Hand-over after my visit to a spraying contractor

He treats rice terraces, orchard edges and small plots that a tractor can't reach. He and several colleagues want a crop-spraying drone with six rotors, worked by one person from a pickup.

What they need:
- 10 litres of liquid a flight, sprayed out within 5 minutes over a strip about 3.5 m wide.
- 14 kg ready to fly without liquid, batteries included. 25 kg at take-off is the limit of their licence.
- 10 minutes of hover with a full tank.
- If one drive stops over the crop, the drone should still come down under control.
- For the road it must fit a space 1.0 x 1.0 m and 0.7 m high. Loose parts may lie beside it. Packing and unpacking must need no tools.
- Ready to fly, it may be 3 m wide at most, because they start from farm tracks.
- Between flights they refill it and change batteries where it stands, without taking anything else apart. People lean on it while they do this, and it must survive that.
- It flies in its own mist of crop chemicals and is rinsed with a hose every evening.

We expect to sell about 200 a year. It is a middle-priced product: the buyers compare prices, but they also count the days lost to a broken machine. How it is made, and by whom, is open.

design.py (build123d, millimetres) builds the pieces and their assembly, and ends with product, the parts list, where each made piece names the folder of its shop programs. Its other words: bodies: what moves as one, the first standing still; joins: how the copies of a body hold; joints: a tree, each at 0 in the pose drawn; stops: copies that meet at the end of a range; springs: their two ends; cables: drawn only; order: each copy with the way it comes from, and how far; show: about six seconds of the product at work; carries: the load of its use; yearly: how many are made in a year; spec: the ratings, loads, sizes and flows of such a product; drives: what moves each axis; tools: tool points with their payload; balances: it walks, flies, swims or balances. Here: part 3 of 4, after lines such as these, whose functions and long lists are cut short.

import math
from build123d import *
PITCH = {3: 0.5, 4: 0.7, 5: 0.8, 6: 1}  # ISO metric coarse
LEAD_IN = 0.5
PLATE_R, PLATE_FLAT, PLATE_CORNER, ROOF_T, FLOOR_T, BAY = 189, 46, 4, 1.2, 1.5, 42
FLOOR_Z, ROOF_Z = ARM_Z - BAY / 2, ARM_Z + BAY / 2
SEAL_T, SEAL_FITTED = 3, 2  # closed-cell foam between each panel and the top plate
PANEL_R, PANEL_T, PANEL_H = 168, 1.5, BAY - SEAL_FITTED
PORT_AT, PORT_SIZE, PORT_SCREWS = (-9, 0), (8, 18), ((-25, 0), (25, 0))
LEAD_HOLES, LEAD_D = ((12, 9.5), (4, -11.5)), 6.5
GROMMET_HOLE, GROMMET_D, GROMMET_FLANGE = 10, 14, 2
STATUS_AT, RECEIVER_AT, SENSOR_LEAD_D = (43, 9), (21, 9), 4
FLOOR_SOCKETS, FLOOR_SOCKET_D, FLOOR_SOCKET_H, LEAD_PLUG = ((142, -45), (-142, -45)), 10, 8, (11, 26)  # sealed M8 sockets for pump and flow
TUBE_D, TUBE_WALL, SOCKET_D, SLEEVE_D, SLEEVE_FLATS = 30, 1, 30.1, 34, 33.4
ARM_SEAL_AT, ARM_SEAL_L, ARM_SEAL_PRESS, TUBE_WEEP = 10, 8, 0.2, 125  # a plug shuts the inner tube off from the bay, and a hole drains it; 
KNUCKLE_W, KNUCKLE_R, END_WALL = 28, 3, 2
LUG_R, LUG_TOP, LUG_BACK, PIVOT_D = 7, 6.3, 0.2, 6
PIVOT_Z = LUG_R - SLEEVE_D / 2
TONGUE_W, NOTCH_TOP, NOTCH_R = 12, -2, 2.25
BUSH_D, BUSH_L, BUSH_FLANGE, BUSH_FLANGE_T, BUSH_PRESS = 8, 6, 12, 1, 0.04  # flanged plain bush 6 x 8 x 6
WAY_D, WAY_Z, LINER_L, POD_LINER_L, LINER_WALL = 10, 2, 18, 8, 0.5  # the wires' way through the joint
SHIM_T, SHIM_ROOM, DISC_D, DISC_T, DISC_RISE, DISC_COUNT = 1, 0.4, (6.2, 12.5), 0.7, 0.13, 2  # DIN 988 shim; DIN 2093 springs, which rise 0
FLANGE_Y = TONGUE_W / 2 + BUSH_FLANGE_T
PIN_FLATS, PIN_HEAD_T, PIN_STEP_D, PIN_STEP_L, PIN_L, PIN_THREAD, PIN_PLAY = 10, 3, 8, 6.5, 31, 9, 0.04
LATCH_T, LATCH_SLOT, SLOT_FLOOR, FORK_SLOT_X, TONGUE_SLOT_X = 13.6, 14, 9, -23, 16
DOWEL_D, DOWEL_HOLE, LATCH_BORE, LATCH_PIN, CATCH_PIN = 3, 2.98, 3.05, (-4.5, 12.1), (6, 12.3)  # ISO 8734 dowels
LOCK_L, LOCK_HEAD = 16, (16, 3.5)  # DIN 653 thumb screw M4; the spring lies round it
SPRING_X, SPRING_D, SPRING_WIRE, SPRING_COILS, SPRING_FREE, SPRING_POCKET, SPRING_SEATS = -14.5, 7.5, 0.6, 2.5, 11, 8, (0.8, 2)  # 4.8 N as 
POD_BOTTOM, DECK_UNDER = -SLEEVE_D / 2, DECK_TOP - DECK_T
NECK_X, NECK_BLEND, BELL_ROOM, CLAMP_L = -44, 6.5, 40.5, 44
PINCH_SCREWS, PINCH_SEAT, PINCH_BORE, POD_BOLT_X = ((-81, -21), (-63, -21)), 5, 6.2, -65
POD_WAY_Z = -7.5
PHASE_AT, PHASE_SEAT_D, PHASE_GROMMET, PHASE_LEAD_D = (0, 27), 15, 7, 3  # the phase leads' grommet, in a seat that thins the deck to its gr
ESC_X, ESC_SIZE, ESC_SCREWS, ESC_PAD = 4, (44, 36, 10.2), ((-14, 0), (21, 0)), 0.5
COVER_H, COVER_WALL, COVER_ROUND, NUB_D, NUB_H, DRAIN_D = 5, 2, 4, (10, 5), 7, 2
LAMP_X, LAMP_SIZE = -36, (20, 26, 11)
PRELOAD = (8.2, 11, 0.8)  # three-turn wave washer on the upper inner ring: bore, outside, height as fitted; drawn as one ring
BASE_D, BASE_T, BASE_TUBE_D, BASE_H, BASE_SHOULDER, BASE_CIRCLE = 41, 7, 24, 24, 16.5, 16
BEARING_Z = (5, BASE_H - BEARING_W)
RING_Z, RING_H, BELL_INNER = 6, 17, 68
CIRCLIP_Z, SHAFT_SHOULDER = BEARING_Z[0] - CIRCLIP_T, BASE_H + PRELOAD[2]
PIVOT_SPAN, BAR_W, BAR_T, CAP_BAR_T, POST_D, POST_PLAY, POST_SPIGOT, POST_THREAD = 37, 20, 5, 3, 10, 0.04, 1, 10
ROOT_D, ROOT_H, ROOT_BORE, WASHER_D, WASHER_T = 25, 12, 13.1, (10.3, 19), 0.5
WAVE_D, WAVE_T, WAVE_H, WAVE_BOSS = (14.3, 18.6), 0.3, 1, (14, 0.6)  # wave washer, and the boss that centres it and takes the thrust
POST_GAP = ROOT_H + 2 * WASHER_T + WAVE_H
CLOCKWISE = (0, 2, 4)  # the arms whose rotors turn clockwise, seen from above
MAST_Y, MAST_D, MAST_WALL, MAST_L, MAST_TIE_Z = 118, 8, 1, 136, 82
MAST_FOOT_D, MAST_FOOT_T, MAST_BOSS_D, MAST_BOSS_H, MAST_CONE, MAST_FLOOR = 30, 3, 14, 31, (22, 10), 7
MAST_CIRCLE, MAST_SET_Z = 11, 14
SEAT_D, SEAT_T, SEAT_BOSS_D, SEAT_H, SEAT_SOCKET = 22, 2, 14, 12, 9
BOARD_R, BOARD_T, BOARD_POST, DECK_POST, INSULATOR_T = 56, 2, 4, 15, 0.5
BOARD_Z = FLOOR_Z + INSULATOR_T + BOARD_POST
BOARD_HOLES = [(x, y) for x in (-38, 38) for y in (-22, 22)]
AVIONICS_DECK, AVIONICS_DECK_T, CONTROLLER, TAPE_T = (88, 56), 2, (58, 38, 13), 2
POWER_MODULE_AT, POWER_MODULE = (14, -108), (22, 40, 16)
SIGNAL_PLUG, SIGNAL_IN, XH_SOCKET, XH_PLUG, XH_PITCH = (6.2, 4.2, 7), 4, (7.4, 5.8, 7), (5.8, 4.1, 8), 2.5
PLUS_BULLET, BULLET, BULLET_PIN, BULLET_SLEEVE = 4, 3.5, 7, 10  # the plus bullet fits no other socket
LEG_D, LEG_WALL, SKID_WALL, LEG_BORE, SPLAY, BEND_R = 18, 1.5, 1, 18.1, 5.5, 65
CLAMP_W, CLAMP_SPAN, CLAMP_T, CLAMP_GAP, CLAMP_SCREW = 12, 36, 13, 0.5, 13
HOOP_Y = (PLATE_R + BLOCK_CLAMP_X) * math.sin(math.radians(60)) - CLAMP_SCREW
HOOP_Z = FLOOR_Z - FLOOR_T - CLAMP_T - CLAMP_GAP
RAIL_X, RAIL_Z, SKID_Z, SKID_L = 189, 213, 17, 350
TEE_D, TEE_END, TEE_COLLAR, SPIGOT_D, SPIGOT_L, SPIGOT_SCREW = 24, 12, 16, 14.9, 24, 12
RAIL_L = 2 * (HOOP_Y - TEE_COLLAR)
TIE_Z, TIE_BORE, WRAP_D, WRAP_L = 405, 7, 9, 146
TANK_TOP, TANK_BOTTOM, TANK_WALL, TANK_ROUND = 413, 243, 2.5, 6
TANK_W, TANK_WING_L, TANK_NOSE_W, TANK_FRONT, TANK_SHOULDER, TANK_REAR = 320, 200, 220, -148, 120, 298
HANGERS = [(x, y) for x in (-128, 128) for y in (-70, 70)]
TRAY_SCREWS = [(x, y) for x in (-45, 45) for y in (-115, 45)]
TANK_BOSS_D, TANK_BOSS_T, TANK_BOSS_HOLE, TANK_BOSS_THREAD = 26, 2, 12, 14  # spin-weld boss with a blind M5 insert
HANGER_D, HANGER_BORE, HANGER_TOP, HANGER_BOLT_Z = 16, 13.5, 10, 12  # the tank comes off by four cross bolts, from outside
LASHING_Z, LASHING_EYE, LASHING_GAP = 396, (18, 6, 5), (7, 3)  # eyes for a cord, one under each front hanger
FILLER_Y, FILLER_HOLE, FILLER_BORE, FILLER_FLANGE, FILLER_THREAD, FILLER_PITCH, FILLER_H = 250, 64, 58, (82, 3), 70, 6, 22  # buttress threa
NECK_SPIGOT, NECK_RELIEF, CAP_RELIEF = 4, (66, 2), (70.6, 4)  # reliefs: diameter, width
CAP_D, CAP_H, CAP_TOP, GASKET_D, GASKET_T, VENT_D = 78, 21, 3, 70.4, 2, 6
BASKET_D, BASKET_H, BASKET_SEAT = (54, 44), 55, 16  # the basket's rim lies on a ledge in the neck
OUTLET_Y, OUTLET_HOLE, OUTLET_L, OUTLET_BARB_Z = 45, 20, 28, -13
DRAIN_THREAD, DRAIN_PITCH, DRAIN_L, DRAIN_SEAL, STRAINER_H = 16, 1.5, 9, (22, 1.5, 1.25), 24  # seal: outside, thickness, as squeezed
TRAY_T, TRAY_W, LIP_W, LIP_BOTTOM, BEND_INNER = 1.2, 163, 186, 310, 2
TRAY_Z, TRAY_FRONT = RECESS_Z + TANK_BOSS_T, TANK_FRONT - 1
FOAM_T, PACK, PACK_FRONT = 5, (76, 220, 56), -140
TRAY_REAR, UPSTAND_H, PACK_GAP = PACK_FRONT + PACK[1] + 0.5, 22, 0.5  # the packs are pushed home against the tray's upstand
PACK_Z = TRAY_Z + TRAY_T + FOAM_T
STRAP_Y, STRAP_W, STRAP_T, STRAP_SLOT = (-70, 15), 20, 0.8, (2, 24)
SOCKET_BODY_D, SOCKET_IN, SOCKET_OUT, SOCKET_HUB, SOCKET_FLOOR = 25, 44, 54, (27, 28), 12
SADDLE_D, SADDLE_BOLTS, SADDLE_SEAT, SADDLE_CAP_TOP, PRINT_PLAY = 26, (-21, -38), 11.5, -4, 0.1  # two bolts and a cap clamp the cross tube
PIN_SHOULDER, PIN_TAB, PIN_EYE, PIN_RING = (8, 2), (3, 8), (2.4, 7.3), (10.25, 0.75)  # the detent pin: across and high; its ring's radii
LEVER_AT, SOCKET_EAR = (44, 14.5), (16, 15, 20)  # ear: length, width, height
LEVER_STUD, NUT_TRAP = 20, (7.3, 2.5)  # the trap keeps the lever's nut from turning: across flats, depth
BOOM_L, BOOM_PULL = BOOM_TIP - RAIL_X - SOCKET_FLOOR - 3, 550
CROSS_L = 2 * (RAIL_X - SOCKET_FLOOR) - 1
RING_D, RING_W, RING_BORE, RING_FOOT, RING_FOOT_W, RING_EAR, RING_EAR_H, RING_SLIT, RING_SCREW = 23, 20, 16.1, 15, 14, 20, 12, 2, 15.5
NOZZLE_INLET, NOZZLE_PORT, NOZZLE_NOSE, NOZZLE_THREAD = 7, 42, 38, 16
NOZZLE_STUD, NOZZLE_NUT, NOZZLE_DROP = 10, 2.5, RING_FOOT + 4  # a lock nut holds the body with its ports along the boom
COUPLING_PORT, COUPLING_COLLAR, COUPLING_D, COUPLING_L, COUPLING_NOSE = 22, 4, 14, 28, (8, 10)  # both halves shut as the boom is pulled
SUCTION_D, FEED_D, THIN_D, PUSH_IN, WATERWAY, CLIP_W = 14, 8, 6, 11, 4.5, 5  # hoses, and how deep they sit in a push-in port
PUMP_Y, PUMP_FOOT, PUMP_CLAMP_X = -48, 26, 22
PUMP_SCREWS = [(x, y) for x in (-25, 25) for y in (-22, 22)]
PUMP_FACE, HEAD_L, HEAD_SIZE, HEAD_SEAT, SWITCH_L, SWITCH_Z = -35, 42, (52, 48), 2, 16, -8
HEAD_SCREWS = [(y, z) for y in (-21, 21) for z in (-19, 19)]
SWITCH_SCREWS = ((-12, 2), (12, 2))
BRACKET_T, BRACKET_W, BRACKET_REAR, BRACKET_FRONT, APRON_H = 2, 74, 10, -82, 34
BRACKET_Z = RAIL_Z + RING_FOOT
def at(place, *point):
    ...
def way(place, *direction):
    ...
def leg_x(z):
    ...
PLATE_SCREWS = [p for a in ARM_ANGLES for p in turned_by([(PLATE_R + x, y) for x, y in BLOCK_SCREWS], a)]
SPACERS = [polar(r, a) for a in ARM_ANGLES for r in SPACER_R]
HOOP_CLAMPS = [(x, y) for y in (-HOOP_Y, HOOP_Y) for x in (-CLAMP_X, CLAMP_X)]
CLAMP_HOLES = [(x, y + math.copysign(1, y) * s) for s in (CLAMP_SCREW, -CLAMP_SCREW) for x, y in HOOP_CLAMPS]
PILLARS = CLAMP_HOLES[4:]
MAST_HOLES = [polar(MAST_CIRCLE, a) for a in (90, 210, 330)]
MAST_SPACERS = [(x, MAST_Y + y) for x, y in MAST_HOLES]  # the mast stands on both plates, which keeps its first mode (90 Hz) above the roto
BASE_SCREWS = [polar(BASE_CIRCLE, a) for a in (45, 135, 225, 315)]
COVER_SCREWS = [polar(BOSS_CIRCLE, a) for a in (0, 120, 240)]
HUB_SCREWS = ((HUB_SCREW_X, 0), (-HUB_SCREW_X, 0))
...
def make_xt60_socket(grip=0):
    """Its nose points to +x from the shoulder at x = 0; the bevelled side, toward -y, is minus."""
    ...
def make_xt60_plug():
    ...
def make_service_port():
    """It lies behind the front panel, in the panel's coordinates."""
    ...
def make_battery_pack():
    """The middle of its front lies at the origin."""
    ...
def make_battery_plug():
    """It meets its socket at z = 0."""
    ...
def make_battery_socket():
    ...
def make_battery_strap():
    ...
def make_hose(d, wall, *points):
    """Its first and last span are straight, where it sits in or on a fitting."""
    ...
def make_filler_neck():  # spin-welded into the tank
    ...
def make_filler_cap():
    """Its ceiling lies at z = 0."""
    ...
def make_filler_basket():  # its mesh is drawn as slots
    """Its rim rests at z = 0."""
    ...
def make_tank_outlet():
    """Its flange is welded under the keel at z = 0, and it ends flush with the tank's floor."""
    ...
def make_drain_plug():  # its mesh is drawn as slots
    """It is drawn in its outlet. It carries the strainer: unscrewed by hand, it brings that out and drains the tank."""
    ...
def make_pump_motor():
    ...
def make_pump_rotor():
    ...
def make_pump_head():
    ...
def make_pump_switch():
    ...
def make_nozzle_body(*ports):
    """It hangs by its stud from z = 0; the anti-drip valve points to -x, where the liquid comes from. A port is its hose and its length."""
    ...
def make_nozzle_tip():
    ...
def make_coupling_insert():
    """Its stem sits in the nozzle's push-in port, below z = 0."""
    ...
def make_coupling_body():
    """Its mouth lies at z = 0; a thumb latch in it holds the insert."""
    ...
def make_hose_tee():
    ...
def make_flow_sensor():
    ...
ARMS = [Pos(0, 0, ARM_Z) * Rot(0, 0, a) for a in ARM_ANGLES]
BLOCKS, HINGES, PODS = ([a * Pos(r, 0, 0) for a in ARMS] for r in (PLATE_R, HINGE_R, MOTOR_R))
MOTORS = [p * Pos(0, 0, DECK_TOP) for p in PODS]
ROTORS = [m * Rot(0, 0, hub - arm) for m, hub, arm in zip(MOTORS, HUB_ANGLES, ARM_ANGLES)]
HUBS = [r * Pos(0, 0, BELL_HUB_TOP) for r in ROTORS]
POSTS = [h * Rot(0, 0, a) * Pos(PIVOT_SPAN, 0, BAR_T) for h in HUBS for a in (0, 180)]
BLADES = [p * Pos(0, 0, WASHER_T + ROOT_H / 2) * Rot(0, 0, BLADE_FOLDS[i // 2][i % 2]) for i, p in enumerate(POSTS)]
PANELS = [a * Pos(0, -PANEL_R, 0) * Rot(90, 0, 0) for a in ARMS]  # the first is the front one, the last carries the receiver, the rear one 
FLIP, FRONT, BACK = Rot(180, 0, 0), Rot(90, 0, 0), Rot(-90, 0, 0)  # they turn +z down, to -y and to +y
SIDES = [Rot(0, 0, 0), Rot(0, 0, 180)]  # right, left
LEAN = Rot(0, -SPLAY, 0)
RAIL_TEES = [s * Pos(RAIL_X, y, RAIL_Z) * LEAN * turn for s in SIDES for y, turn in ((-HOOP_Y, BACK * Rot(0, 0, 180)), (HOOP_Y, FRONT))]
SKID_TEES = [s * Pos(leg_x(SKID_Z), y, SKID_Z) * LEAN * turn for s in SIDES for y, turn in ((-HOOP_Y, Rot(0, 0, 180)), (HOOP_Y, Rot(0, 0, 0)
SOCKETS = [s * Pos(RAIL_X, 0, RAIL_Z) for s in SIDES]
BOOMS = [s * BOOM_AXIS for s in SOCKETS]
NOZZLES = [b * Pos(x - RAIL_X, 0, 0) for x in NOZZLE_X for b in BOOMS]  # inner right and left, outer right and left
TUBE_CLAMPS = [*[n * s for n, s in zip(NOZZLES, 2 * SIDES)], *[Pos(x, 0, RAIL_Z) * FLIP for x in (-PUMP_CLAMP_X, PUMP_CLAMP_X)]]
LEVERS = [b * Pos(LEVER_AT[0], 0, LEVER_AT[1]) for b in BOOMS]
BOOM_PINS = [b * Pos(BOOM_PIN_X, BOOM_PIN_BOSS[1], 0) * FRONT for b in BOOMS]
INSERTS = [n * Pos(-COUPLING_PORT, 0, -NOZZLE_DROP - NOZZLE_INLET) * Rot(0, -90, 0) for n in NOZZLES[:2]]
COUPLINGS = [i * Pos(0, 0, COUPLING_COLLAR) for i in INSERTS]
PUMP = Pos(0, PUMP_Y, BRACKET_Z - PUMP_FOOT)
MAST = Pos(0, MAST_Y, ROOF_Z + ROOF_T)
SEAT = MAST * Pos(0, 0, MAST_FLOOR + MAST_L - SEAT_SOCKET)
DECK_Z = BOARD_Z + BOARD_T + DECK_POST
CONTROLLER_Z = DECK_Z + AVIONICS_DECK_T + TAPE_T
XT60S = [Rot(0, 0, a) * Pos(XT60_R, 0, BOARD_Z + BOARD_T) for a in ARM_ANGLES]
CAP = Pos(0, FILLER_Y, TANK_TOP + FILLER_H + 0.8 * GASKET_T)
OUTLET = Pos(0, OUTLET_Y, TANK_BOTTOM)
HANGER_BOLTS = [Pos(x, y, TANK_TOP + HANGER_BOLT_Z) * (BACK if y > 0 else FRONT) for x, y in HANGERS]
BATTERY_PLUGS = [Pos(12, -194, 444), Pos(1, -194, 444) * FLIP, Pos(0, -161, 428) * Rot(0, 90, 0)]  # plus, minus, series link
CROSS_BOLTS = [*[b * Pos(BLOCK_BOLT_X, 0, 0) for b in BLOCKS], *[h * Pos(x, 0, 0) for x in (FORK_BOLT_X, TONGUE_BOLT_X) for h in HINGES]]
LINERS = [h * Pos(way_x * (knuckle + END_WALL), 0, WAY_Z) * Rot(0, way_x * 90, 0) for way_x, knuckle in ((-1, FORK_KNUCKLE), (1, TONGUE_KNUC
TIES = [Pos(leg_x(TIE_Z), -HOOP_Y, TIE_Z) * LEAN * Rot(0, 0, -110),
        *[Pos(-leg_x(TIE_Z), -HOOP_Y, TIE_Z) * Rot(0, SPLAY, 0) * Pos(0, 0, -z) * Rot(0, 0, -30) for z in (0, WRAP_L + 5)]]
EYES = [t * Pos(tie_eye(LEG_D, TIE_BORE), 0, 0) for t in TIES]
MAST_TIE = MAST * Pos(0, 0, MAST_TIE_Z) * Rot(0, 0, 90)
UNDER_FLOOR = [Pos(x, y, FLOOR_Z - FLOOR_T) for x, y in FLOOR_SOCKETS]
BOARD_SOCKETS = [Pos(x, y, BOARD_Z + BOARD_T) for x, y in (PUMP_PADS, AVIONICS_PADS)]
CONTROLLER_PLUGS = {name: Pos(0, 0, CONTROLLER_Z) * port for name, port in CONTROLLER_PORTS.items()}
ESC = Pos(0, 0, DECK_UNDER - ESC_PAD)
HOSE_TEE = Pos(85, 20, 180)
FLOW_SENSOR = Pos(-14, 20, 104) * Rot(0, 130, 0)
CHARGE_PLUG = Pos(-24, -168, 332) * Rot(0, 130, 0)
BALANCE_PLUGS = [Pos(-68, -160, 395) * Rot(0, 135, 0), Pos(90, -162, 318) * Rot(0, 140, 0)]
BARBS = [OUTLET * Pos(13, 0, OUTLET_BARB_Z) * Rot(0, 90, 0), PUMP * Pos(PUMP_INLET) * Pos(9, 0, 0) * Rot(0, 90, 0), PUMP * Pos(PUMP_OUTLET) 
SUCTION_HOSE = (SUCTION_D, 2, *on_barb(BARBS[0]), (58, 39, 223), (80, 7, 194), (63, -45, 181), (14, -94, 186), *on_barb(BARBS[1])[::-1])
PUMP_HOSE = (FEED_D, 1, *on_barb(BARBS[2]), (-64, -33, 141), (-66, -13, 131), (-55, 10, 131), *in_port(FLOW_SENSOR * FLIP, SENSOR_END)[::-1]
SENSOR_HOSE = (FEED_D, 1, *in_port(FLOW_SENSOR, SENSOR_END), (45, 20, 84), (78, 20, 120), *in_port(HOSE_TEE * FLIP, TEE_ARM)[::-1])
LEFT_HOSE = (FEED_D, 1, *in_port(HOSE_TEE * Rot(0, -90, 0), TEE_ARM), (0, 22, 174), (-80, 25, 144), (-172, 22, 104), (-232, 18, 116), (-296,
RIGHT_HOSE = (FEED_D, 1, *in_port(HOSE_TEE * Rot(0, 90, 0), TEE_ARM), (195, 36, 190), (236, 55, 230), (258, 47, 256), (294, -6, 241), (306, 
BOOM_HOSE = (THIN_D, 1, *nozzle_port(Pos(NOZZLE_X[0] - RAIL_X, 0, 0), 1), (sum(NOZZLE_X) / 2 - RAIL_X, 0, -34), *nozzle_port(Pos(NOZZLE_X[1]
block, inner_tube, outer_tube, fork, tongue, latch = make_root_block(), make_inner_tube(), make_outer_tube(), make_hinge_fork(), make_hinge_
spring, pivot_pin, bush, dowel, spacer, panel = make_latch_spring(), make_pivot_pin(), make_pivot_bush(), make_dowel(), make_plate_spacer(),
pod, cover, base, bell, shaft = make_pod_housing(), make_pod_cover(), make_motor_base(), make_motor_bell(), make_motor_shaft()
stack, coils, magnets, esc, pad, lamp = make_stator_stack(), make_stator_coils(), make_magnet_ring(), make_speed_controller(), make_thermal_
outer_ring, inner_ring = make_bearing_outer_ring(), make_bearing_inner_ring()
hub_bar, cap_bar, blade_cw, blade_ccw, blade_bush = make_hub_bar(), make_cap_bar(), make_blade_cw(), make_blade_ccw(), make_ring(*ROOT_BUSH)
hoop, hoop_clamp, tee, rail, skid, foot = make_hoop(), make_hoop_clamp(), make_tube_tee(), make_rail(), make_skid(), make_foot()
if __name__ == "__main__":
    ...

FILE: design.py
    hanger, pack, strap, socket, boom, tube_clamp = make_tank_hanger(), make_battery_pack(), make_battery_strap(), make_boom_socket(), make_boom_tube(), make_tube_clamp()
    through_body, end_body, tip, boom_plug, lever = make_nozzle_body((FEED_D, COUPLING_PORT), (THIN_D, NOZZLE_PORT)), make_nozzle_body((THIN_D, NOZZLE_PORT)), make_nozzle_tip(), make_boom_plug(), make_clamping_lever()
    pillar, liner, boom_hose, suction_clip = make_gear_pillar(), make_wire_liner(LINER_L), make_hose(*BOOM_HOSE), make_ring(SUCTION_D, SUCTION_D + 1.2, CLIP_W)
    xt60_socket, xt60_plug, tie, balance_plug = make_xt60_socket(), make_xt60_plug(), make_tie(LEG_D, TIE_BORE, 5), make_module(18, 5, 20, 1)
    circlip, set_screw, lock_screw, disc, shim = make_circlip(), make_set_screw(), make_lock_screw(), make_disc_spring(), make_ring(PIVOT_D, BUSH_FLANGE, SHIM_T)
    preload_washer, pod_liner, nut6, arm_seal = make_ring(*PRELOAD), make_wire_liner(POD_LINER_L), make_lock_nut(6), make_arm_seal()
    blade_washer, wave_washer, board_post, deck_post = make_ring(*WASHER_D, WASHER_T), make_wave_washer(WAVE_D, WAVE_T, WAVE_H), make_ring(3.2, 6, BOARD_POST), make_ring(3, 6, DECK_POST)
    nut3, nut4, tank_boss, grommet, lead_tie = make_lock_nut(3), make_lock_nut(4), make_tank_boss(), make_grommet(PHASE_GROMMET), make_lead_tie()
    receiver_panel, seal, panel_grommet, floor_socket, socket_nut, lead_plug = make_receiver_panel(), make_panel_seal(), make_grommet(LEAD_D), make_floor_socket(), make_nut(FLOOR_SOCKET_D, 13, 2.5, 2.5), make_lead_plug()
    signal_plug, plus_bullet, bullet, board_socket, board_plug = make_signal_plug(), make_bullet(PLUS_BULLET), make_bullet(BULLET), make_board_socket(), make_board_plug()
    hanger_boss, battery_plug, battery_socket, saddle_cap, nozzle_nut = make_hanger_boss(), make_battery_plug(), make_battery_socket(), make_saddle_cap(), make_nut(5, 8, NOZZLE_NUT, NOZZLE_NUT)
    boom_pin, pin_ring, coupling, insert, lashing_eye = make_boom_pin(), make_pin_ring(), make_coupling_body(), make_coupling_insert(), make_lashing_eye()
    cap = {size: make_screw("cap", *size) for size in ((3, 12), (3, 20), (3, 30), (3, 40), (3, 45), (4, 10), (4, 35))}
    button = {size: make_screw("button", *size) for size in ((3, 6), (3, 8), (3, 10), (3, 14), (4, 8), (4, 12), (4, 16), (4, 25), (4, 30), (5, 8), (5, 12))}
    sunk = {size: make_screw("sunk", *size) for size in ((3, 10), (4, 10), (4, 30))}
    assembly = Compound(children=[
        Pos(0, 0, FLOOR_Z - FLOOR_T) * make_bottom_plate(),  # Bottom plate-1
        Pos(0, 0, ROOF_Z) * make_top_plate(),  # Top plate-1
        PANELS[0] * make_front_panel(),  # Front panel-1
        *[PANELS[k] * receiver_panel for k in (5, 3)],  # Receiver panel
        *[PANELS[k] * panel for k in (1, 2, 4)],  # Side panel
        *[a * Pos(0, -PANEL_R, BAY / 2 - SEAL_T) * Rot(0, 0, 180) * seal for a in ARMS],  # Panel seal
        *[Pos(x, y, FLOOR_Z) * spacer for x, y in SPACERS + MAST_SPACERS],  # Plate spacer
        *[Pos(x, y, FLOOR_Z - FLOOR_T) * FLIP * button[3, 6] for x, y in PLATE_SCREWS + SPACERS + MAST_SPACERS],  # Bottom plate screw
        *[Pos(x, y, ROOF_Z + ROOF_T) * button[3, 6] for x, y in PLATE_SCREWS + SPACERS],  # Top plate screw
        *[b * block for b in BLOCKS],  # Root block
        *[a * Pos(INNER_FROM, 0, 0) * inner_tube for a in ARMS],  # Inner tube
        *[a * Pos(INNER_FROM + ARM_SEAL_AT, 0, 0) * arm_seal for a in ARMS],  # Arm seal
        *[h * fork for h in HINGES],  # Hinge fork
        *[h * tongue for h in HINGES],  # Hinge tongue
        *[h * Pos(0, 0, PIVOT_Z) * turn * Pos(0, 0, TONGUE_W / 2) * bush for h in HINGES for turn in (FRONT, BACK)],  # Pivot bush
        *[h * Pos(0, -FLANGE_Y, PIVOT_Z) * FRONT * shim for h in HINGES],  # Pivot shim
        *[h * Pos(0, -FLANGE_Y - SHIM_T, PIVOT_Z) * FRONT * pivot_pin for h in HINGES],  # Pivot pin
        *[h * Pos(0, KNUCKLE_W / 2 + i * DISC_T, PIVOT_Z) * BACK * disc for h in HINGES for i in range(DISC_COUNT)],  # Disc spring
        *[h * Pos(0, KNUCKLE_W / 2 + DISC_COUNT * DISC_T + DISC_RISE, PIVOT_Z) * BACK * nut6 for h in HINGES],  # Pivot nut
        *[h * FRONT * latch for h in HINGES],  # Latch
        *[h * Pos(SPRING_X, 0, SLOT_FLOOR - SPRING_SEATS[0]) * spring for h in HINGES],  # Latch spring
        *[h * Pos(SPRING_X, 0, SLOT_FLOOR - SPRING_SEATS[0]) * lock_screw for h in HINGES],  # Lock screw
        *[h * Pos(LATCH_PIN[0], KNUCKLE_W / 2, LATCH_PIN[1]) * FRONT * dowel for h in HINGES],  # Latch pin
        *[h * Pos(CATCH_PIN[0], KNUCKLE_W / 2, CATCH_PIN[1]) * FRONT * dowel for h in HINGES],  # Catch pin
        *[p * liner for p in LINERS],  # Wire liner

        *[p * Pos(NECK_X, 0, POD_WAY_Z) * Rot(0, -90, 0) * pod_liner for p in PODS],  # Pod liner
        *[b * Pos(0, -SLEEVE_FLATS / 2, 0) * FRONT * cap[3, 40] for b in CROSS_BOLTS],  # Cross bolt
        *[b * Pos(0, SLEEVE_FLATS / 2, 0) * BACK * nut3 for b in CROSS_BOLTS],  # Cross nut
        *[a * Pos(OUTER_FROM, 0, 0) * outer_tube for a in ARMS],  # Outer tube
        *[p * pod for p in PODS],  # Pod housing
        *[p * Pos(x, y, PINCH_SEAT) * cap[3, 12] for p in PODS for x, y in PINCH_SCREWS],  # Pod pinch screw
        *[p * Pos(POD_BOLT_X, 0, SLEEVE_FLATS / 2) * cap[3, 45] for p in PODS],  # Pod bolt
        *[p * Pos(POD_BOLT_X, 0, -SLEEVE_FLATS / 2) * FLIP * nut3 for p in PODS],  # Pod nut
        *[p * Pos(0, 0, POD_BOTTOM) * cover for p in PODS],  # Pod cover
        *[p * Pos(x, y, POD_BOTTOM - COVER_H) * FLIP * sunk[3, 10] for p in PODS for x, y in COVER_SCREWS],  # Cover screw
        *[p * Pos(LAMP_X, 0, POD_BOTTOM) * FLIP * lamp for p in PODS],  # Pod lamp
        *[p * ESC * pad for p in PODS],  # Thermal pad
        *[p * ESC * esc for p in PODS],  # Speed controller
        *[p * ESC * PLUS_PORT * plus_bullet for p in PODS],  # Plus bullet
        *[p * ESC * port * bullet for p in PODS for port in (MINUS_PORT, *PHASE_PORTS)],  # Bullet plug
        *[p * signal_plug for p in (*[p * ESC * port for p in PODS for port in (PULSE_PORT, LAMP_PORT)], *CONTROLLER_PLUGS.values())],  # Signal plug
        *[p * Pos(x, y, DECK_UNDER - ESC_PAD - ESC_SIZE[2]) * FLIP * button[3, 14] for p in PODS for x, y in ESC_SCREWS],  # Controller screw
        *[p * Pos(*PHASE_AT, DECK_UNDER) * grommet for p in PODS],  # Pod grommet
        *[m * base for m in MOTORS],  # Motor base
        *[p * Pos(x, y, DECK_UNDER) * FLIP * sunk[4, 10] for p in PODS for x, y in BASE_SCREWS],  # Motor screw
        *[m * Pos(0, 0, BASE_T) * stack for m in MOTORS],  # Stator stack
        *[m * Pos(0, 0, BASE_T) * coils for m in MOTORS],  # Stator coils
        *[m * Pos(0, 0, z) * outer_ring for m in MOTORS for z in BEARING_Z],  # Bearing outer ring
        *[m * Pos(0, 0, z) * inner_ring for m in MOTORS for z in BEARING_Z],  # Bearing inner ring
        *[r * bell for r in ROTORS],  # Motor bell
        *[r * Pos(0, 0, RING_Z) * magnets for r in ROTORS],  # Magnet ring
        *[r * shaft for r in ROTORS],  # Motor shaft
        *[r * Pos(0, 0, BASE_H) * preload_washer for r in ROTORS],  # Preload washer
        *[r * Pos(0, 0, CIRCLIP_Z) * circlip for r in ROTORS],  # Shaft circlip
        *[h * hub_bar for h in HUBS],  # Hub bar
        *[h * Pos(x, y, BAR_T) * button[4, 12] for h in HUBS for x, y in HUB_SCREWS],  # Hub screw
        *[p * Pos(0, 0, z) * blade_washer for z in (0, WASHER_T + ROOT_H) for p in POSTS],  # Blade washer
        *[b * blade_cw for i, b in enumerate(BLADES) if i // 2 in CLOCKWISE],  # Blade CW
        *[b * blade_ccw for i, b in enumerate(BLADES) if i // 2 not in CLOCKWISE],  # Blade CCW
        *[p * Pos(0, 0, WASHER_T) * blade_bush for p in POSTS],  # Blade bush
        *[p * Pos(0, 0, POST_GAP - WAVE_H) * wave_washer for p in POSTS],  # Wave washer
        *[h * Pos(0, 0, BAR_T + POST_GAP) * cap_bar for h in HUBS],  # Cap bar
        *[p * Pos(0, 0, POST_GAP + CAP_BAR_T) * cap[4, 10] for p in POSTS],  # Blade screw
        MAST * make_mast_base(),  # Mast base-1
        *[MAST * Pos(x, y, MAST_FOOT_T) * button[3, 10] for x, y in MAST_HOLES],  # Mast screw
        MAST * Pos(0, 0, MAST_FLOOR) * make_mast(),  # Mast-1
        SEAT * make_antenna_seat(),  # Antenna seat-1
        *[p * Pos(0, MAST_D / 2 + 3, z) * BACK * set_screw for p, z in ((MAST, MAST_SET_Z), (SEAT, SEAT_SOCKET / 2 + LEAD_IN))],  # Mast set screw
        SEAT * Pos(0, 0, SEAT_H) * make_antenna(),  # Antenna-1
        MAST_TIE * make_tie(MAST_D, SENSOR_LEAD_D, 3.6),  # Mast tie-1
        Pos(0, 0, FLOOR_Z) * make_board_insulator(),  # Board insulator-1
        Pos(0, 0, BOARD_Z) * make_distribution_board(),  # Distribution board-1
        *[Pos(x, y, FLOOR_Z + INSULATOR_T) * board_post for x, y in BOARD_HOLES],  # Board post
        *[Pos(x, y, BOARD_Z + BOARD_T) * deck_post for x, y in BOARD_HOLES],  # Deck post
        *[Pos(x, y, FLOOR_Z - FLOOR_T) * FLIP * button[3, 14] for x, y in BOARD_HOLES],  # Board screw
        *[p * xt60_socket for p in XT60S],  # Arm socket
        *[p * xt60_plug for p in XT60S],  # Arm plug
        *[p * board_socket for p in BOARD_SOCKETS],  # Board socket
        *[p * board_plug for p in BOARD_SOCKETS],  # Board plug
        Pos(0, 0, DECK_Z) * make_avionics_deck(),  # Avionics deck-1
        *[Pos(x, y, DECK_Z + AVIONICS_DECK_T) * button[3, 8] for x, y in BOARD_HOLES],  # Deck screw
        Pos(0, 0, CONTROLLER_Z - TAPE_T) * make_module(CONTROLLER[0] - 4, CONTROLLER[1] - 4, TAPE_T, 0.6),  # Damping tape-1
        Pos(0, 0, CONTROLLER_Z) * make_flight_controller(),  # Flight controller-1
        Pos(*POWER_MODULE_AT, FLOOR_Z) * make_module(*POWER_MODULE),  # Power module-1
        PANELS[0] * Pos(*STATUS_AT, PANEL_T) * make_module(21, 21, 7),  # Status lamp-1
        PANELS[-1] * Pos(*RECEIVER_AT, PANEL_T) * make_module(38, 18, 7),  # Receiver-1
        PANELS[0] * make_service_port(),  # Service port-1
        *[PANELS[0] * Pos(x, y, PANEL_T) * button[3, 8] for x, y in PORT_SCREWS],  # Port screw
        *[PANELS[0] * Pos(x, y, 0) * panel_grommet for x, y in LEAD_HOLES],  # Panel grommet
        PANELS[3] * Pos(*RECEIVER_AT, 0) * make_grommet(SENSOR_LEAD_D),  # Antenna grommet-1
        *[PANELS[0] * Pos(x, y, -GROMMET_FLANGE - 1) * lead_tie for x, y in LEAD_HOLES],  # Lead tie
        *[p * floor_socket for p in UNDER_FLOOR],  # Floor socket
        *[p * Pos(0, 0, FLOOR_T) * socket_nut for p in UNDER_FLOOR],  # Socket nut
        *[p * lead_plug for p in UNDER_FLOOR],  # Lead plug
        *[Pos(0, y, HOOP_Z) * hoop for y in (-HOOP_Y, HOOP_Y)],  # Hoop
        *[Pos(x, y, HOOP_Z) * turn * hoop_clamp for turn in (Rot(0, 0, 0), FLIP) for x, y in HOOP_CLAMPS],  # Hoop clamp
        *[Pos(x, y, HOOP_Z - CLAMP_GAP - CLAMP_T) * FLIP * cap[4, 35] for x, y in CLAMP_HOLES],  # Hoop screw
        *[Pos(x, y, FLOOR_Z) * pillar for x, y in PILLARS],  # Gear pillar
        *[Pos(x, y, ROOF_Z + ROOF_T) * button[4, 8] for x, y in PILLARS],  # Pillar screw
        *[t * tee for t in RAIL_TEES + SKID_TEES],  # Tube tee
        *[t * Pos(0, 0, -TEE_END) * FLIP * sunk[4, 30] for t in RAIL_TEES + SKID_TEES],  # Tee screw
        *[t * Pos(0, LEG_D / 2, TEE_COLLAR + SPIGOT_SCREW) * BACK * button[4, 16] for t in RAIL_TEES + SKID_TEES],  # Spigot screw
        *[s * Pos(0, RAIL_L / 2, 0) * Rot(0, 0, -90) * rail for s in SOCKETS],  # Rail
        *[s * Pos(leg_x(SKID_Z), -SKID_L / 2, SKID_Z) * LEAN * Rot(0, 0, 90) * skid for s in SIDES],  # Skid
        *[s * Pos(leg_x(SKID_Z), 0, SKID_Z) * turn * Pos(0, 0, SKID_L / 2) * foot for s in SIDES for turn in (FRONT, BACK)],  # Foot
        *[t * tie for t in TIES],  # Leg tie
        EYES[2] * Pos(0, 0, 2.5) * make_ring(TIE_BORE, WRAP_D, WRAP_L),  # Cable wrap-1
        Pos(0, 0, 0) * make_tank(),  # Tank-1
        *[Pos(p) * tank_boss for p in TANK_BOSSES],  # Tank boss
        *[Pos(x, y, TANK_TOP) * hanger_boss for x, y in HANGERS],  # Hanger boss
        *[Pos(x, -TANK_WING_L / 2, LASHING_Z) * FRONT * lashing_eye for x, y in HANGERS if y < 0],  # Lashing eye
        *[Pos(x, y, TANK_TOP) * hanger for x, y in HANGERS],  # Tank hanger
        *[Pos(x, y, FLOOR_Z) * button[5, 12] for x, y in HANGERS],  # Tank bolt
        *[b * Pos(0, 0, HANGER_D / 2) * button[4, 25] for b in HANGER_BOLTS],  # Hanger bolt
        *[b * FLIP * Pos(0, 0, HANGER_D / 2) * nut4 for b in HANGER_BOLTS],  # Hanger nut
        Pos(0, FILLER_Y, TANK_TOP) * make_filler_neck(),  # Filler neck-1
        Pos(0, FILLER_Y, TANK_TOP + BASKET_SEAT) * make_filler_basket(),  # Filler basket-1
        CAP * make_filler_cap(),  # Filler cap-1
        CAP * Pos(0, 0, -GASKET_T) * make_cap_gasket(),  # Cap gasket-1
        CAP * make_vent_valve(),  # Vent valve-1
        OUTLET * make_tank_outlet(),  # Tank outlet-1
        OUTLET * make_drain_plug(),  # Drain plug-1
        OUTLET * Pos(0, 0, -OUTLET_L - DRAIN_SEAL[2]) * make_ring(DRAIN_THREAD, *DRAIN_SEAL[:2]),  # Drain seal-1
        Pos(0, 0, TRAY_Z) * make_battery_tray(),  # Battery tray-1
        *[Pos(x, y, TRAY_Z + TRAY_T) * button[5, 12] for x, y in TRAY_SCREWS],  # Tray screw
        Pos(0, 0, TRAY_Z + TRAY_T) * make_battery_foam(),  # Battery foam-1
        *[Pos(side * (PACK[0] + PACK_GAP) / 2, PACK_FRONT, PACK_Z + PACK[2] / 2) * pack for side in (-1, 1)],  # Battery pack
        *[Pos(0, y, 0) * strap for y in STRAP_Y],  # Battery strap
        BATTERY_PLUGS[0] * battery_plug,  # Anti-spark plug-1
        BATTERY_PLUGS[0] * battery_socket,  # Anti-spark socket-1
        *[p * battery_plug for p in BATTERY_PLUGS[1:]],  # Battery plug
        *[p * battery_socket for p in BATTERY_PLUGS[1:]],  # Battery socket
        CHARGE_PLUG * Rot(0, -90, 0) * BACK * Pos(8, 0, -4.1) * xt60_socket,  # Charge plug-1
        *[p * balance_plug for p in BALANCE_PLUGS],  # Balance plug
        *[s * socket for s in SOCKETS],  # Boom socket
        *[s * Pos(0, 0, SOCKET_HUB[0] / 2 - 0.8) * cap[3, 30] for s in SOCKETS],  # Rail bolt
        *[s * Pos(0, 0, 0.8 - SOCKET_HUB[0] / 2) * FLIP * nut3 for s in SOCKETS],  # Rail nut
        Pos(-CROSS_L / 2, 0, RAIL_Z) * make_cross_tube(),  # Cross tube-1
        *[s * saddle_cap for s in SOCKETS],  # Saddle cap
        *[s * Pos(x, 0, SADDLE_SEAT) * button[4, 30] for s in SOCKETS for x in SADDLE_BOLTS],  # Saddle bolt
        *[s * Pos(x, 0, -SADDLE_SEAT) * FLIP * nut4 for s in SOCKETS for x in SADDLE_BOLTS],  # Saddle nut
        *[b * Pos(SOCKET_FLOOR, 0, 0) * boom for b in BOOMS],  # Boom tube
        *[b * Pos(SOCKET_FLOOR + BOOM_L, 0, 0) * Rot(0, 90, 0) * boom_plug for b in BOOMS],  # Boom plug
        *[p * Pos(0, -SOCKET_EAR[1] / 2, 0) * FRONT * Rot(0, 0, a) * lever for p, a in zip(LEVERS, (180, 90))],  # Boom lever
        *[p * Pos(0, SOCKET_EAR[1] / 2 - NUT_TRAP[1], 0) * BACK * nut4 for p in LEVERS],  # Lever nut
        *[p * boom_pin for p in BOOM_PINS],  # Boom pin
        *[p * Pos(0, 0, PIN_EYE[1]) * FRONT * Pos(0, 0, -PIN_EYE[1]) * pin_ring for p in BOOM_PINS],  # Pin ring
        *[c * tube_clamp for c in TUBE_CLAMPS],  # Tube clamp
        *[c * Pos(0, -RING_SCREW, RING_EAR_H / 2) * cap[3, 12] for c in TUBE_CLAMPS],  # Clamp screw
        *[n * Pos(0, 0, -RING_FOOT) * FLIP * nozzle_nut for n in NOZZLES],  # Nozzle nut
        *[n * Pos(0, 0, -NOZZLE_DROP) * through_body for n in NOZZLES[:2]],  # Through nozzle body
        *[n * Pos(0, 0, -NOZZLE_DROP) * end_body for n in NOZZLES[2:]],  # End nozzle body
        *[n * Pos(0, 0, -NOZZLE_DROP - NOZZLE_NOSE) * tip for n in NOZZLES],  # Nozzle tip
        *[p * insert for p in INSERTS],  # Coupling insert
        *[p * coupling for p in COUPLINGS],  # Coupling body
        Pos(0, 0, BRACKET_Z) * make_pump_bracket(),  # Pump bracket-1
        *[Pos(x, 0, BRACKET_Z + BRACKET_T) * button[5, 8] for x in (-PUMP_CLAMP_X, PUMP_CLAMP_X)],  # Bracket screw
        *[Pos(x, PUMP_Y + y, BRACKET_Z + BRACKET_T) * button[3, 6] for x, y in PUMP_SCREWS],  # Pump screw
        PUMP * make_pump_motor(),  # Pump motor-1
        PUMP * make_pump_rotor(),  # Pump rotor-1
        PUMP * make_pump_head(),  # Pump head-1
        PUMP * make_pump_switch(),  # Pump switch-1
        *[PUMP * Pos(PUMP_FACE - HEAD_L + HEAD_SEAT, y, z) * Rot(0, -90, 0) * cap[3, 45] for y, z in HEAD_SCREWS],  # Pump head screw
        *[PUMP * Pos(PUMP_FACE - HEAD_L - SWITCH_L + HEAD_SEAT, y, z) * Rot(0, -90, 0) * cap[3, 20] for y, z in SWITCH_SCREWS],  # Switch screw
        Pos(0, 0, 0) * make_hose(*SUCTION_HOSE),  # Suction hose-1
        Pos(0, 0, 0) * make_hose(*PUMP_HOSE),  # Pump hose-1
        Pos(0, 0, 0) * make_hose(*SENSOR_HOSE),  # Sensor hose-1
        Pos(0, 0, 0) * make_hose(*LEFT_HOSE),  # Left hose-1
        Pos(0, 0, 0) * make_hose(*RIGHT_HOSE),  # Right hose-1
        *[b * boom_hose for b in BOOMS],  # Boom hose
        *[b * Pos(0, 0, 2) * suction_clip for b in BARBS[:2]],  # Suction clip
        BARBS[2] * Pos(0, 0, 1) * make_ring(FEED_D, FEED_D + 1.2, CLIP_W),  # Pump hose clip-1
        HOSE_TEE * make_hose_tee(),  # Hose tee-1
        FLOW_SENSOR * make_flow_sensor(),  # Flow sensor-1
    ])

# ---------------------------------------------------------------- product

def copies(name, count, group=0):
    """The copies of a piece that belong to one arm, side or other group."""
    return [f"{name}-{group * count + i + 1}" for i in range(count)]


def put(names, direction=(0, 0, 1), travel=30):
    return {"put": [names] if isinstance(names, str) else names, "from": list(direction), "travel": travel}


def cable(d, finish, points, place=Pos(0, 0, 0), body=lambda p: "frame"):
    """A cable through points, each passed in the mean direction of the spans beside it."""
    spans = [Vector(b) - Vector(a) for a, b in zip(points, points[1:])]
    ways = [spans[0], *(a / a.length**2 + b / b.length**2 for a, b in zip(spans, spans[1:])), spans[-1]]
    return {"d": d, "finish": finish, "through": [[body(p), at(place, *p), way(place, *w.normalized())] for p, w in zip(points, ways)]}


def ends_of(place, z, more):
    return at(place, 0, 0, z), at(place, 0, 0, z + more)


def plugged(port, more=8):
    """Where a lead leaves a signal plug."""
    return ends_of(port, SIGNAL_PLUG[2] - SIGNAL_IN, more)


def made(material, finish, **more):
    return {"material": material, "finish": finish, **more}


def unit(name, material, finish, grams, **more):
    return {"bought": name, "material": material, "finish": finish, "grams": grams, **more}


def thread(d, start, end, male=False, pitch=None):
    return {"male": male, "d": d, "pitch": pitch or PITCH[d], "from": list(start), "to": list(end)}


AL, AL_HARD = "aluminium 6061-T6", "aluminium 7075-T6"
BLACK, BRIGHT, CARBON, NATURAL, RED, HOSE = "black anodised", "aluminium", "#26282b plastic", "#e3d5b4 plastic", "#c0281e plastic", "#e8e2d2 plastic"
MOTOR = "frameless outrunner motor 6215, 170 KV, 24 slots, 28 poles, 44.4 V 36 A"
PUMP_UNIT = "brushless motor 48 V 60 W with controller, diaphragm pump head 5 l/min 3.5 bar and pressure switch, IP67"
DETENT_PIN = "detent pin 5 x 30 with ring, stainless, 12 kN double shear"
MADE = {
    **dict.fromkeys(("Top plate", "Bottom plate"), made(AL_HARD, BLACK)),
    "Avionics deck": made("phenolic laminate", CARBON),
    **dict.fromkeys(("Front panel", "Receiver panel", "Side panel"), made("PA12", "black plastic")),
    "Panel seal": made("foam", "black foam"),
    "Board insulator": made("PC", "black plastic"),
    **dict.fromkeys(("Plate spacer", "Gear pillar", "Root block", "Inner tube", "Outer tube", "Hinge fork", "Hinge tongue", "Pod housing", "Motor base", "Motor bell", "Mast base", "Mast",
                     "Antenna seat", "Hoop clamp", "Tube tee", "Tank hanger", "Boom tube", "Tube clamp"), made(AL, BLACK)),
    **dict.fromkeys(("Latch", "Hub bar", "Cap bar"), made(AL_HARD, BLACK)),
    **dict.fromkeys(("Hoop", "Rail", "Skid", "Cross tube"), made(AL, BRIGHT)),
    **dict.fromkeys(("Blade CW", "Blade CCW"), made("PA6-GF30", "#4a4b52 plastic")),
    "Pivot pin": made("stainless steel 420", "stainless steel", threads=[thread(PIVOT_D, (0, 0, PIN_THREAD - PIN_L), (0, 0, -PIN_L), True)]),
    "Latch spring": made("stainless spring steel 301", "stainless steel"),
    "Motor shaft": made("stainless steel 420", "stainless steel"),
    "Pod cover": made("PA6-GF30", "black plastic"),
    "Foot": made("rubber EPDM", "#b8625a plastic"),
    **dict.fromkeys(("Tank", "Hanger boss"), made("HDPE", NATURAL)),
    "Cap gasket": made("rubber EPDM", "black rubber"),
    "Battery tray": made("aluminium 5052-H32", "#cfcad2 paint"),
    "Battery foam": made("foam", "black foam"),
    **dict.fromkeys(("Boom socket", "Saddle cap"), made("PA12", "black plastic")),
    "Pump bracket": made("aluminium 5052-H32", BLACK),
    "Distribution board": made("FR4", "green"),
}
STANDARD = {  # A2 stainless; a screw that has no lock nut is set with medium thread locker; the bearings are sealed (2RS, C3)
    "ISO7380 M3x6": ["Bottom plate screw", "Top plate screw", "Pump screw"], "ISO7380 M3x8": ["Deck screw", "Port screw"], "ISO7380 M3x10": ["Mast screw"],
    "ISO7380 M3x14": ["Controller screw", "Board screw"], "ISO7380 M4x30": ["Saddle bolt"], "ISO4762 M3x40": ["Cross bolt"], "ISO7380 M4x8": ["Pillar screw"], "ISO7380 M4x12": ["Hub screw"], "ISO7380 M5x12": ["Tray screw", "Tank bolt"],
    "ISO7380 M4x16": ["Spigot screw"], "ISO7380 M5x8": ["Bracket screw"], "ISO4762 M3x12": ["Pod pinch screw", "Clamp screw"], "ISO4762 M3x30": ["Rail bolt"],
    "ISO4762 M3x20": ["Switch screw"], "ISO4762 M3x45": ["Pod bolt", "Pump head screw"], "ISO4762 M4x10": ["Blade screw"], "ISO4762 M4x35": ["Hoop screw"], "ISO7380 M4x25": ["Hanger bolt"],
    "ISO10642 M3x10": ["Cover screw"], "ISO10642 M4x10": ["Motor screw"], "ISO10642 M4x30": ["Tee screw"], "ISO4026 M3x3": ["Mast set screw"],
    "ISO10511 M3": ["Cross nut", "Pod nut", "Rail nut"], "ISO10511 M4": ["Lever nut", "Saddle nut", "Hanger nut"], "ISO4035 M5": ["Nozzle nut"],
    "ISO7040 M6": ["Pivot nut"], "BEARING 698": ["Bearing outer ring", "Bearing inner ring"],
}
NOZZLE_THREADS = [thread(5, (0, 0, 0), (0, 0, NOZZLE_STUD), True), thread(NOZZLE_THREAD, (0, 0, -NOZZLE_NOSE), (0, 0, -NOZZLE_NOSE - 10), True, 1.5)]
BOUGHT = {
    "Stator stack": unit(MOTOR, "laminated silicon steel", "green paint", 130),
    "Stator coils": unit(MOTOR, "copper", "copper", 65),
    "Magnet ring": unit(MOTOR, "steel ring with neodymium magnets", "nickel", 100),
    "Shaft circlip": unit("shaft circlip DIN 471 8 x 0.8, groove 7.6 x 0.9", "stainless spring steel", "stainless steel", 0.235, flexible=True),
    "Preload washer": unit("wave spring washer 11 x 8.2 x 0.2, three turns crest to crest, 1.3 high when free, 20 N at 0.8", "stainless spring steel", "stainless steel", 0.2, flexible=True),
    "Speed controller": unit("potted brushless speed controller 12S 60 A, with bullet sockets and lamp output", "aluminium and potted board", "dark grey plastic", 45),
    "Thermal pad": unit("thermal pad 44 x 36 x 0.5", "silicone", "#7f9fc0 plastic", 2),
    "Pod lamp": unit("LED navigation lamp 5 V 0.5 W, self-adhesive", "PC", "#d9cdb8 plastic", 6),
    **dict.fromkeys(("Latch pin", "Catch pin"), unit("hardened dowel pin 3 m6 x 28, stainless, ISO 8734", "hardened stainless steel, 52 HRC", "stainless steel", 1.55)),
    "Pivot bush": unit("flanged plain bush 6 x 8 x 6, flange 12, glass-filled nylon", "PA6-GF30", "dark grey plastic", 0.33),
    "Pivot shim": unit("shim ring 6 x 12 x 1, stainless, DIN 988", "stainless steel 304", "stainless steel", 0.66),
    "Disc spring": unit("disc spring DIN 2093 A, 12.5 x 6.2 x 0.7, 660 N, stainless", "stainless spring steel", "stainless steel", 0.51, flexible=True),
    "Lock screw": unit("knurled thumb screw M4 x 16, low, head 16 x 3.5, DIN 653, with a nylon locking patch", "blackened stainless steel", "blackened steel", 7,
                       threads=[thread(4, (0, 0, LOCK_L), (0, 0, 0), True)]),
    "Wire liner": unit("flanged nylon wire bush 9 x 10 x 18", "PA6", "black plastic", 0.3),
    "Pod liner": unit("flanged nylon wire bush 9 x 10 x 8", "PA6", "black plastic", 0.2),
    "Arm seal": unit("slit rubber plug for a 28 mm bore, 8 long, with holes for two 3.5 mm wires and one of 2.4 mm", "rubber EPDM", "black rubber", 6, flexible=True),
    "Blade bush": unit("sintered bronze bush 10 x 13 x 12", "sintered bronze", "bronze", 4.3),
    "Blade washer": unit("thrust washer 10.3 x 19 x 0.5", "acetal (POM)", "black plastic", 0.15),
    "Wave washer": unit("wave spring washer 18.6 x 14.3 x 0.3, 1.5 high when free, 40 N at 1", "stainless spring steel", "stainless steel", 0.26, flexible=True),
    "Antenna": unit("GNSS receiver with compass, 5 V 0.3 W, self-adhesive", "ASA", "white plastic", 30),
    "Board post": unit("round spacer M3 x 4, bore 3.2, outside 6, nylon", "PA6", "white plastic", 0.1),
    "Deck post": unit("nylon round spacer M3 x 15, threaded, outside 6", "PA6", "white plastic", 0.4, threads=[thread(3, (0, 0, 0), (0, 0, DECK_POST))]),
    "Arm socket": unit("XT60PW-F board socket 60 A", "PA6", "yellow plastic", 4),
    "Arm plug": unit("XT60 cable plug 60 A", "PA6", "yellow plastic", 4),
    "Charge plug": unit("XT60 female cable plug 60 A", "PA6", "yellow plastic", 4),
    "Balance plug": unit("JST XH balance plug, 7 poles", "PA6", "white plastic", 1),
    "Damping tape": unit("damping foam tape 54 x 34 x 2", "foam", "grey foam", 1),
    "Flight controller": unit("spraying flight controller with gyros and barometer, 5 V 2.5 W", "aluminium", "dark grey paint", 50),
    "Power module": unit("power module with 200 A Hall current sensor and 5 V 3 A converter, self-adhesive", "aluminium", "dark grey paint", 40),
    "Status lamp": unit("LED status lamp 5 V 0.5 W, self-adhesive", "PC", "white plastic", 5),
    "Receiver": unit("2.4 GHz radio receiver 5 V 0.3 W, sealed, self-adhesive", "ASA", "white plastic", 10),
    "Service port": unit("sealed USB panel socket, IP67, with gasket", "PVC", "#4a4238 plastic", 8, threads=[thread(3, (x, y, 0), (x, y, -6)) for x, y in PORT_SCREWS]),
    "Pod grommet": unit("rubber grommet for a 10 mm hole, 10 x 7, 1.5 mm panel", "rubber", "black rubber", 0.68, flexible=True),

    "Panel grommet": unit("sealing grommet for a 10 mm hole and a 6.5 mm cable, 1.5 mm panel", "rubber EPDM", "black rubber", 0.7, flexible=True),
    "Antenna grommet": unit("slit sealing grommet for a 10 mm hole and a 4 mm cable, 1.5 mm panel", "rubber EPDM", "black rubber", 0.8, flexible=True),
    "Floor socket": unit("M8 panel socket, 3 poles, keyed, 60 V 4 A, IP67, with leads", "nickel-plated brass", "nickel", 6,
                         threads=[thread(FLOOR_SOCKET_D, (0, 0, 0), (0, 0, FLOOR_SOCKET_H), True, 0.75), thread(8, (0, 0, -3), (0, 0, -9), True, 1)]),
    "Socket nut": unit("panel nut M10 x 0.75, 13 across flats", "nickel-plated brass", "nickel", 1.5, threads=[thread(FLOOR_SOCKET_D, (0, 0, 0), (0, 0, 2.5), pitch=0.75)]),
    "Lead plug": unit("M8 cable plug, 3 poles, keyed, 60 V 4 A, IP67", "TPU", "black plastic", 5, threads=[thread(8, (0, 0, -3), (0, 0, -9), pitch=1)]),
    "Signal plug": unit("keyed, latching signal plug, 1.25 mm pitch, 1 A", "PA6", "white plastic", 0.1),
    "Plus bullet": unit("sleeved 4 mm bullet plug 60 A", "brass", RED, 1.2),
    "Bullet plug": unit("sleeved 3.5 mm bullet plug 50 A", "brass", "black plastic", 0.9),
    "Board socket": unit("JST XH board socket, 2 poles, 3 A", "PA6", "white plastic", 0.2),
    "Board plug": unit("JST XH cable plug, 2 poles, 3 A", "PA6", "white plastic", 0.2),
    "Lead tie": unit("cable tie 3.6 x 140, nylon, 180 N, cut flush", "PA6", "black plastic", 0.3, flexible=True),
    "Mast tie": unit("cable tie with an eye, 3.6 wide", "PA6", "white plastic", 0.3, flexible=True),
    "Cable wrap": unit("spiral cable wrap 9 x 7, cut to length", "polyethylene", "black plastic", 3, flexible=True),
    "Leg tie": unit("cable tie with an eye, 5 wide", "PA6", "black plastic", 0.6, flexible=True),
    "Tank boss": unit("spin-weld tank boss, flange 26, with a blind stainless M5 insert", "HDPE", NATURAL, 4.5, threads=[thread(5, (0, 0, TANK_BOSS_T), (0, 0, TANK_BOSS_T - TANK_BOSS_THREAD))]),
    "Lashing eye": unit("weld-on lashing eye 18 x 6", "HDPE", "black plastic", 0.4),
    "Vent valve": unit("duckbill vent valve for a 6 mm hole, 3 mm wall", "rubber FKM", "black rubber", 0.4, flexible=True),
    "Filler neck": unit("spin-weld tank neck, buttress thread S70 x 6 (DIN 71)", "HDPE", NATURAL, 28,
                        threads=[thread(FILLER_THREAD, (0, 0, FILLER_FLANGE[1] + NECK_RELIEF[1]), (0, 0, FILLER_H), True, FILLER_PITCH)]),
    "Filler cap": unit("screw cap S70 x 6 (DIN 71) with a 6 mm vent hole", "PP", "white plastic", 26, threads=[thread(FILLER_THREAD, (0, 0, CAP_TOP - CAP_H), (0, 0, -CAP_RELIEF[1]), False, FILLER_PITCH)]),
    "Filler basket": unit("filling strainer basket for a 58 mm neck, 20 mesh", "PP", "white plastic", 8),
    "Tank outlet": unit("spin-weld tank outlet with a 10 mm hose tail and a drain port M16 x 1.5", "HDPE", "white plastic", 8,
                        threads=[thread(DRAIN_THREAD, (0, 0, -OUTLET_L), (0, 0, DRAIN_L + 1 - OUTLET_L), pitch=DRAIN_PITCH)]),
    "Drain plug": unit("drain plug M16 x 1.5 with a 50 mesh suction strainer", "PP", "black plastic", 7,
                       threads=[thread(DRAIN_THREAD, (0, 0, -OUTLET_L - DRAIN_SEAL[2]), (0, 0, DRAIN_L - OUTLET_L - DRAIN_SEAL[2]), True, DRAIN_PITCH)]),
    "Drain seal": unit("flat sealing ring 16 x 22 x 1.5", "rubber FKM", "black rubber", 0.5),
    "Battery pack": unit("shrink-wrapped lithium battery 6S 22.2 V 16 Ah 15C, with 8 AWG leads, protection, 200 A fuse and thermistor", "PVC sleeve", "black plastic", 1900),
    "Battery strap": unit("hook-and-loop battery strap 20 x 600", "fabric", "black fabric", 8, flexible=True),
    "Anti-spark plug": unit("7 mm anti-spark bullet plug, 150 A, 250 A for 10 s", "PA6", RED, 6),
    "Anti-spark socket": unit("7 mm anti-spark bullet socket, 150 A, 250 A for 10 s", "PA6", RED, 6),
    "Battery plug": unit("7 mm bullet plug, 150 A, 250 A for 10 s", "PA6", "black plastic", 6),
    "Battery socket": unit("7 mm bullet socket, 150 A, 250 A for 10 s", "PA6", "black plastic", 6),
    "Boom plug": unit("tube end plug or cap, plug for tube dia. 16 x 1-2", "polyethylene", "black plastic", 1, flexible=True),
    "Boom lever": unit("clamping lever M4 x 20, lever 22 mm", "stainless steel and PA6", "black plastic", 7, threads=[thread(4, (0, 0, 0), (0, 0, -LEVER_STUD), True)]),
    "Boom pin": unit(DETENT_PIN, "stainless steel", "stainless steel", 7),
    "Pin ring": unit(DETENT_PIN, "stainless steel", "stainless steel", 0.89),
    "Coupling insert": unit("quick coupling insert with shut-off valve, 8 mm stem, 8 bar", "acetal (POM)", "black plastic", 2.5),
    "Coupling body": unit("quick coupling body with shut-off valve and thumb latch, push-in port 8, 8 bar", "acetal (POM)", "black plastic", 5),
    "Through nozzle body": unit("spray nozzle body with anti-drip valve, stainless M5 stud, push-in ports 8 and 6", "PP", "black plastic", 32, threads=NOZZLE_THREADS),
    "End nozzle body": unit("spray nozzle body with anti-drip valve, stainless M5 stud, push-in port 6", "PP", "black plastic", 30, threads=NOZZLE_THREADS),
    "Nozzle tip": unit("spray nozzle cap with tip 015, gasket and filter, 0.6 l/min", "acetal (POM)", "#0f9a62 plastic", 9, threads=[thread(NOZZLE_THREAD, (0, 0, 0), (0, 0, -10), pitch=1.5)]),
    "Pump motor": unit(PUMP_UNIT, "aluminium", "black paint", 160, threads=[*[thread(3, (x, y, PUMP_FOOT), (x, y, PUMP_FOOT - 5)) for x, y in PUMP_SCREWS],
                                                                                *[thread(3, (PUMP_FACE, y, z), (PUMP_FACE + 6, y, z)) for y, z in HEAD_SCREWS]]),
    "Pump rotor": unit(PUMP_UNIT, "steel", "steel", 95),
    "Pump head": unit(PUMP_UNIT, "PA6", "#9a9da0 plastic", 100, threads=[thread(3, (PUMP_FACE - HEAD_L, y, z), (PUMP_FACE - HEAD_L + 8, y, z)) for y, z in SWITCH_SCREWS]),
    "Pump switch": unit(PUMP_UNIT, "PA6", "black plastic", 18),
    "Suction hose": unit("silicone hose 14 x 10, cut to length", "silicone", HOSE, 23, flexible=True, tube=SUCTION_D),
    **{name: unit("polyurethane hose 8 x 6, 10 bar, cut to length", "TPU", HOSE, grams, flexible=True, tube=FEED_D)
       for name, grams in (("Pump hose", 3), ("Sensor hose", 4), ("Left hose", 13), ("Right hose", 11))},
    "Boom hose": unit("polyurethane hose 6 x 4, 10 bar, cut to length", "TPU", HOSE, 13, flexible=True, tube=THIN_D),
    "Suction clip": unit("stepless hose clip 14 x 5", "stainless steel 304", "stainless steel", 1, flexible=True),
    "Pump hose clip": unit("stepless hose clip 8 x 5", "stainless steel 304", "stainless steel", 0.6, flexible=True),
    "Hose tee": unit("push-in tee for 8 mm hose", "acetal (POM)", "black plastic", 8),
    "Flow sensor": unit("push-in flow sensor for 8 mm hose, 5 V", "acetal (POM)", "#1c2a66 plastic", 20),
}

bodies = {"frame": ["Bottom plate-1"], "pump rotor": ["Pump rotor-1"], "cap": ["Filler cap-1", "Cap gasket-1", "Vent valve-1"], "drain": ["Drain plug-1", "Drain seal-1"]}
joints, joins, stops, springs, drives, groups, propellers, arm_cables = [], [], [], [], [], [], [], []
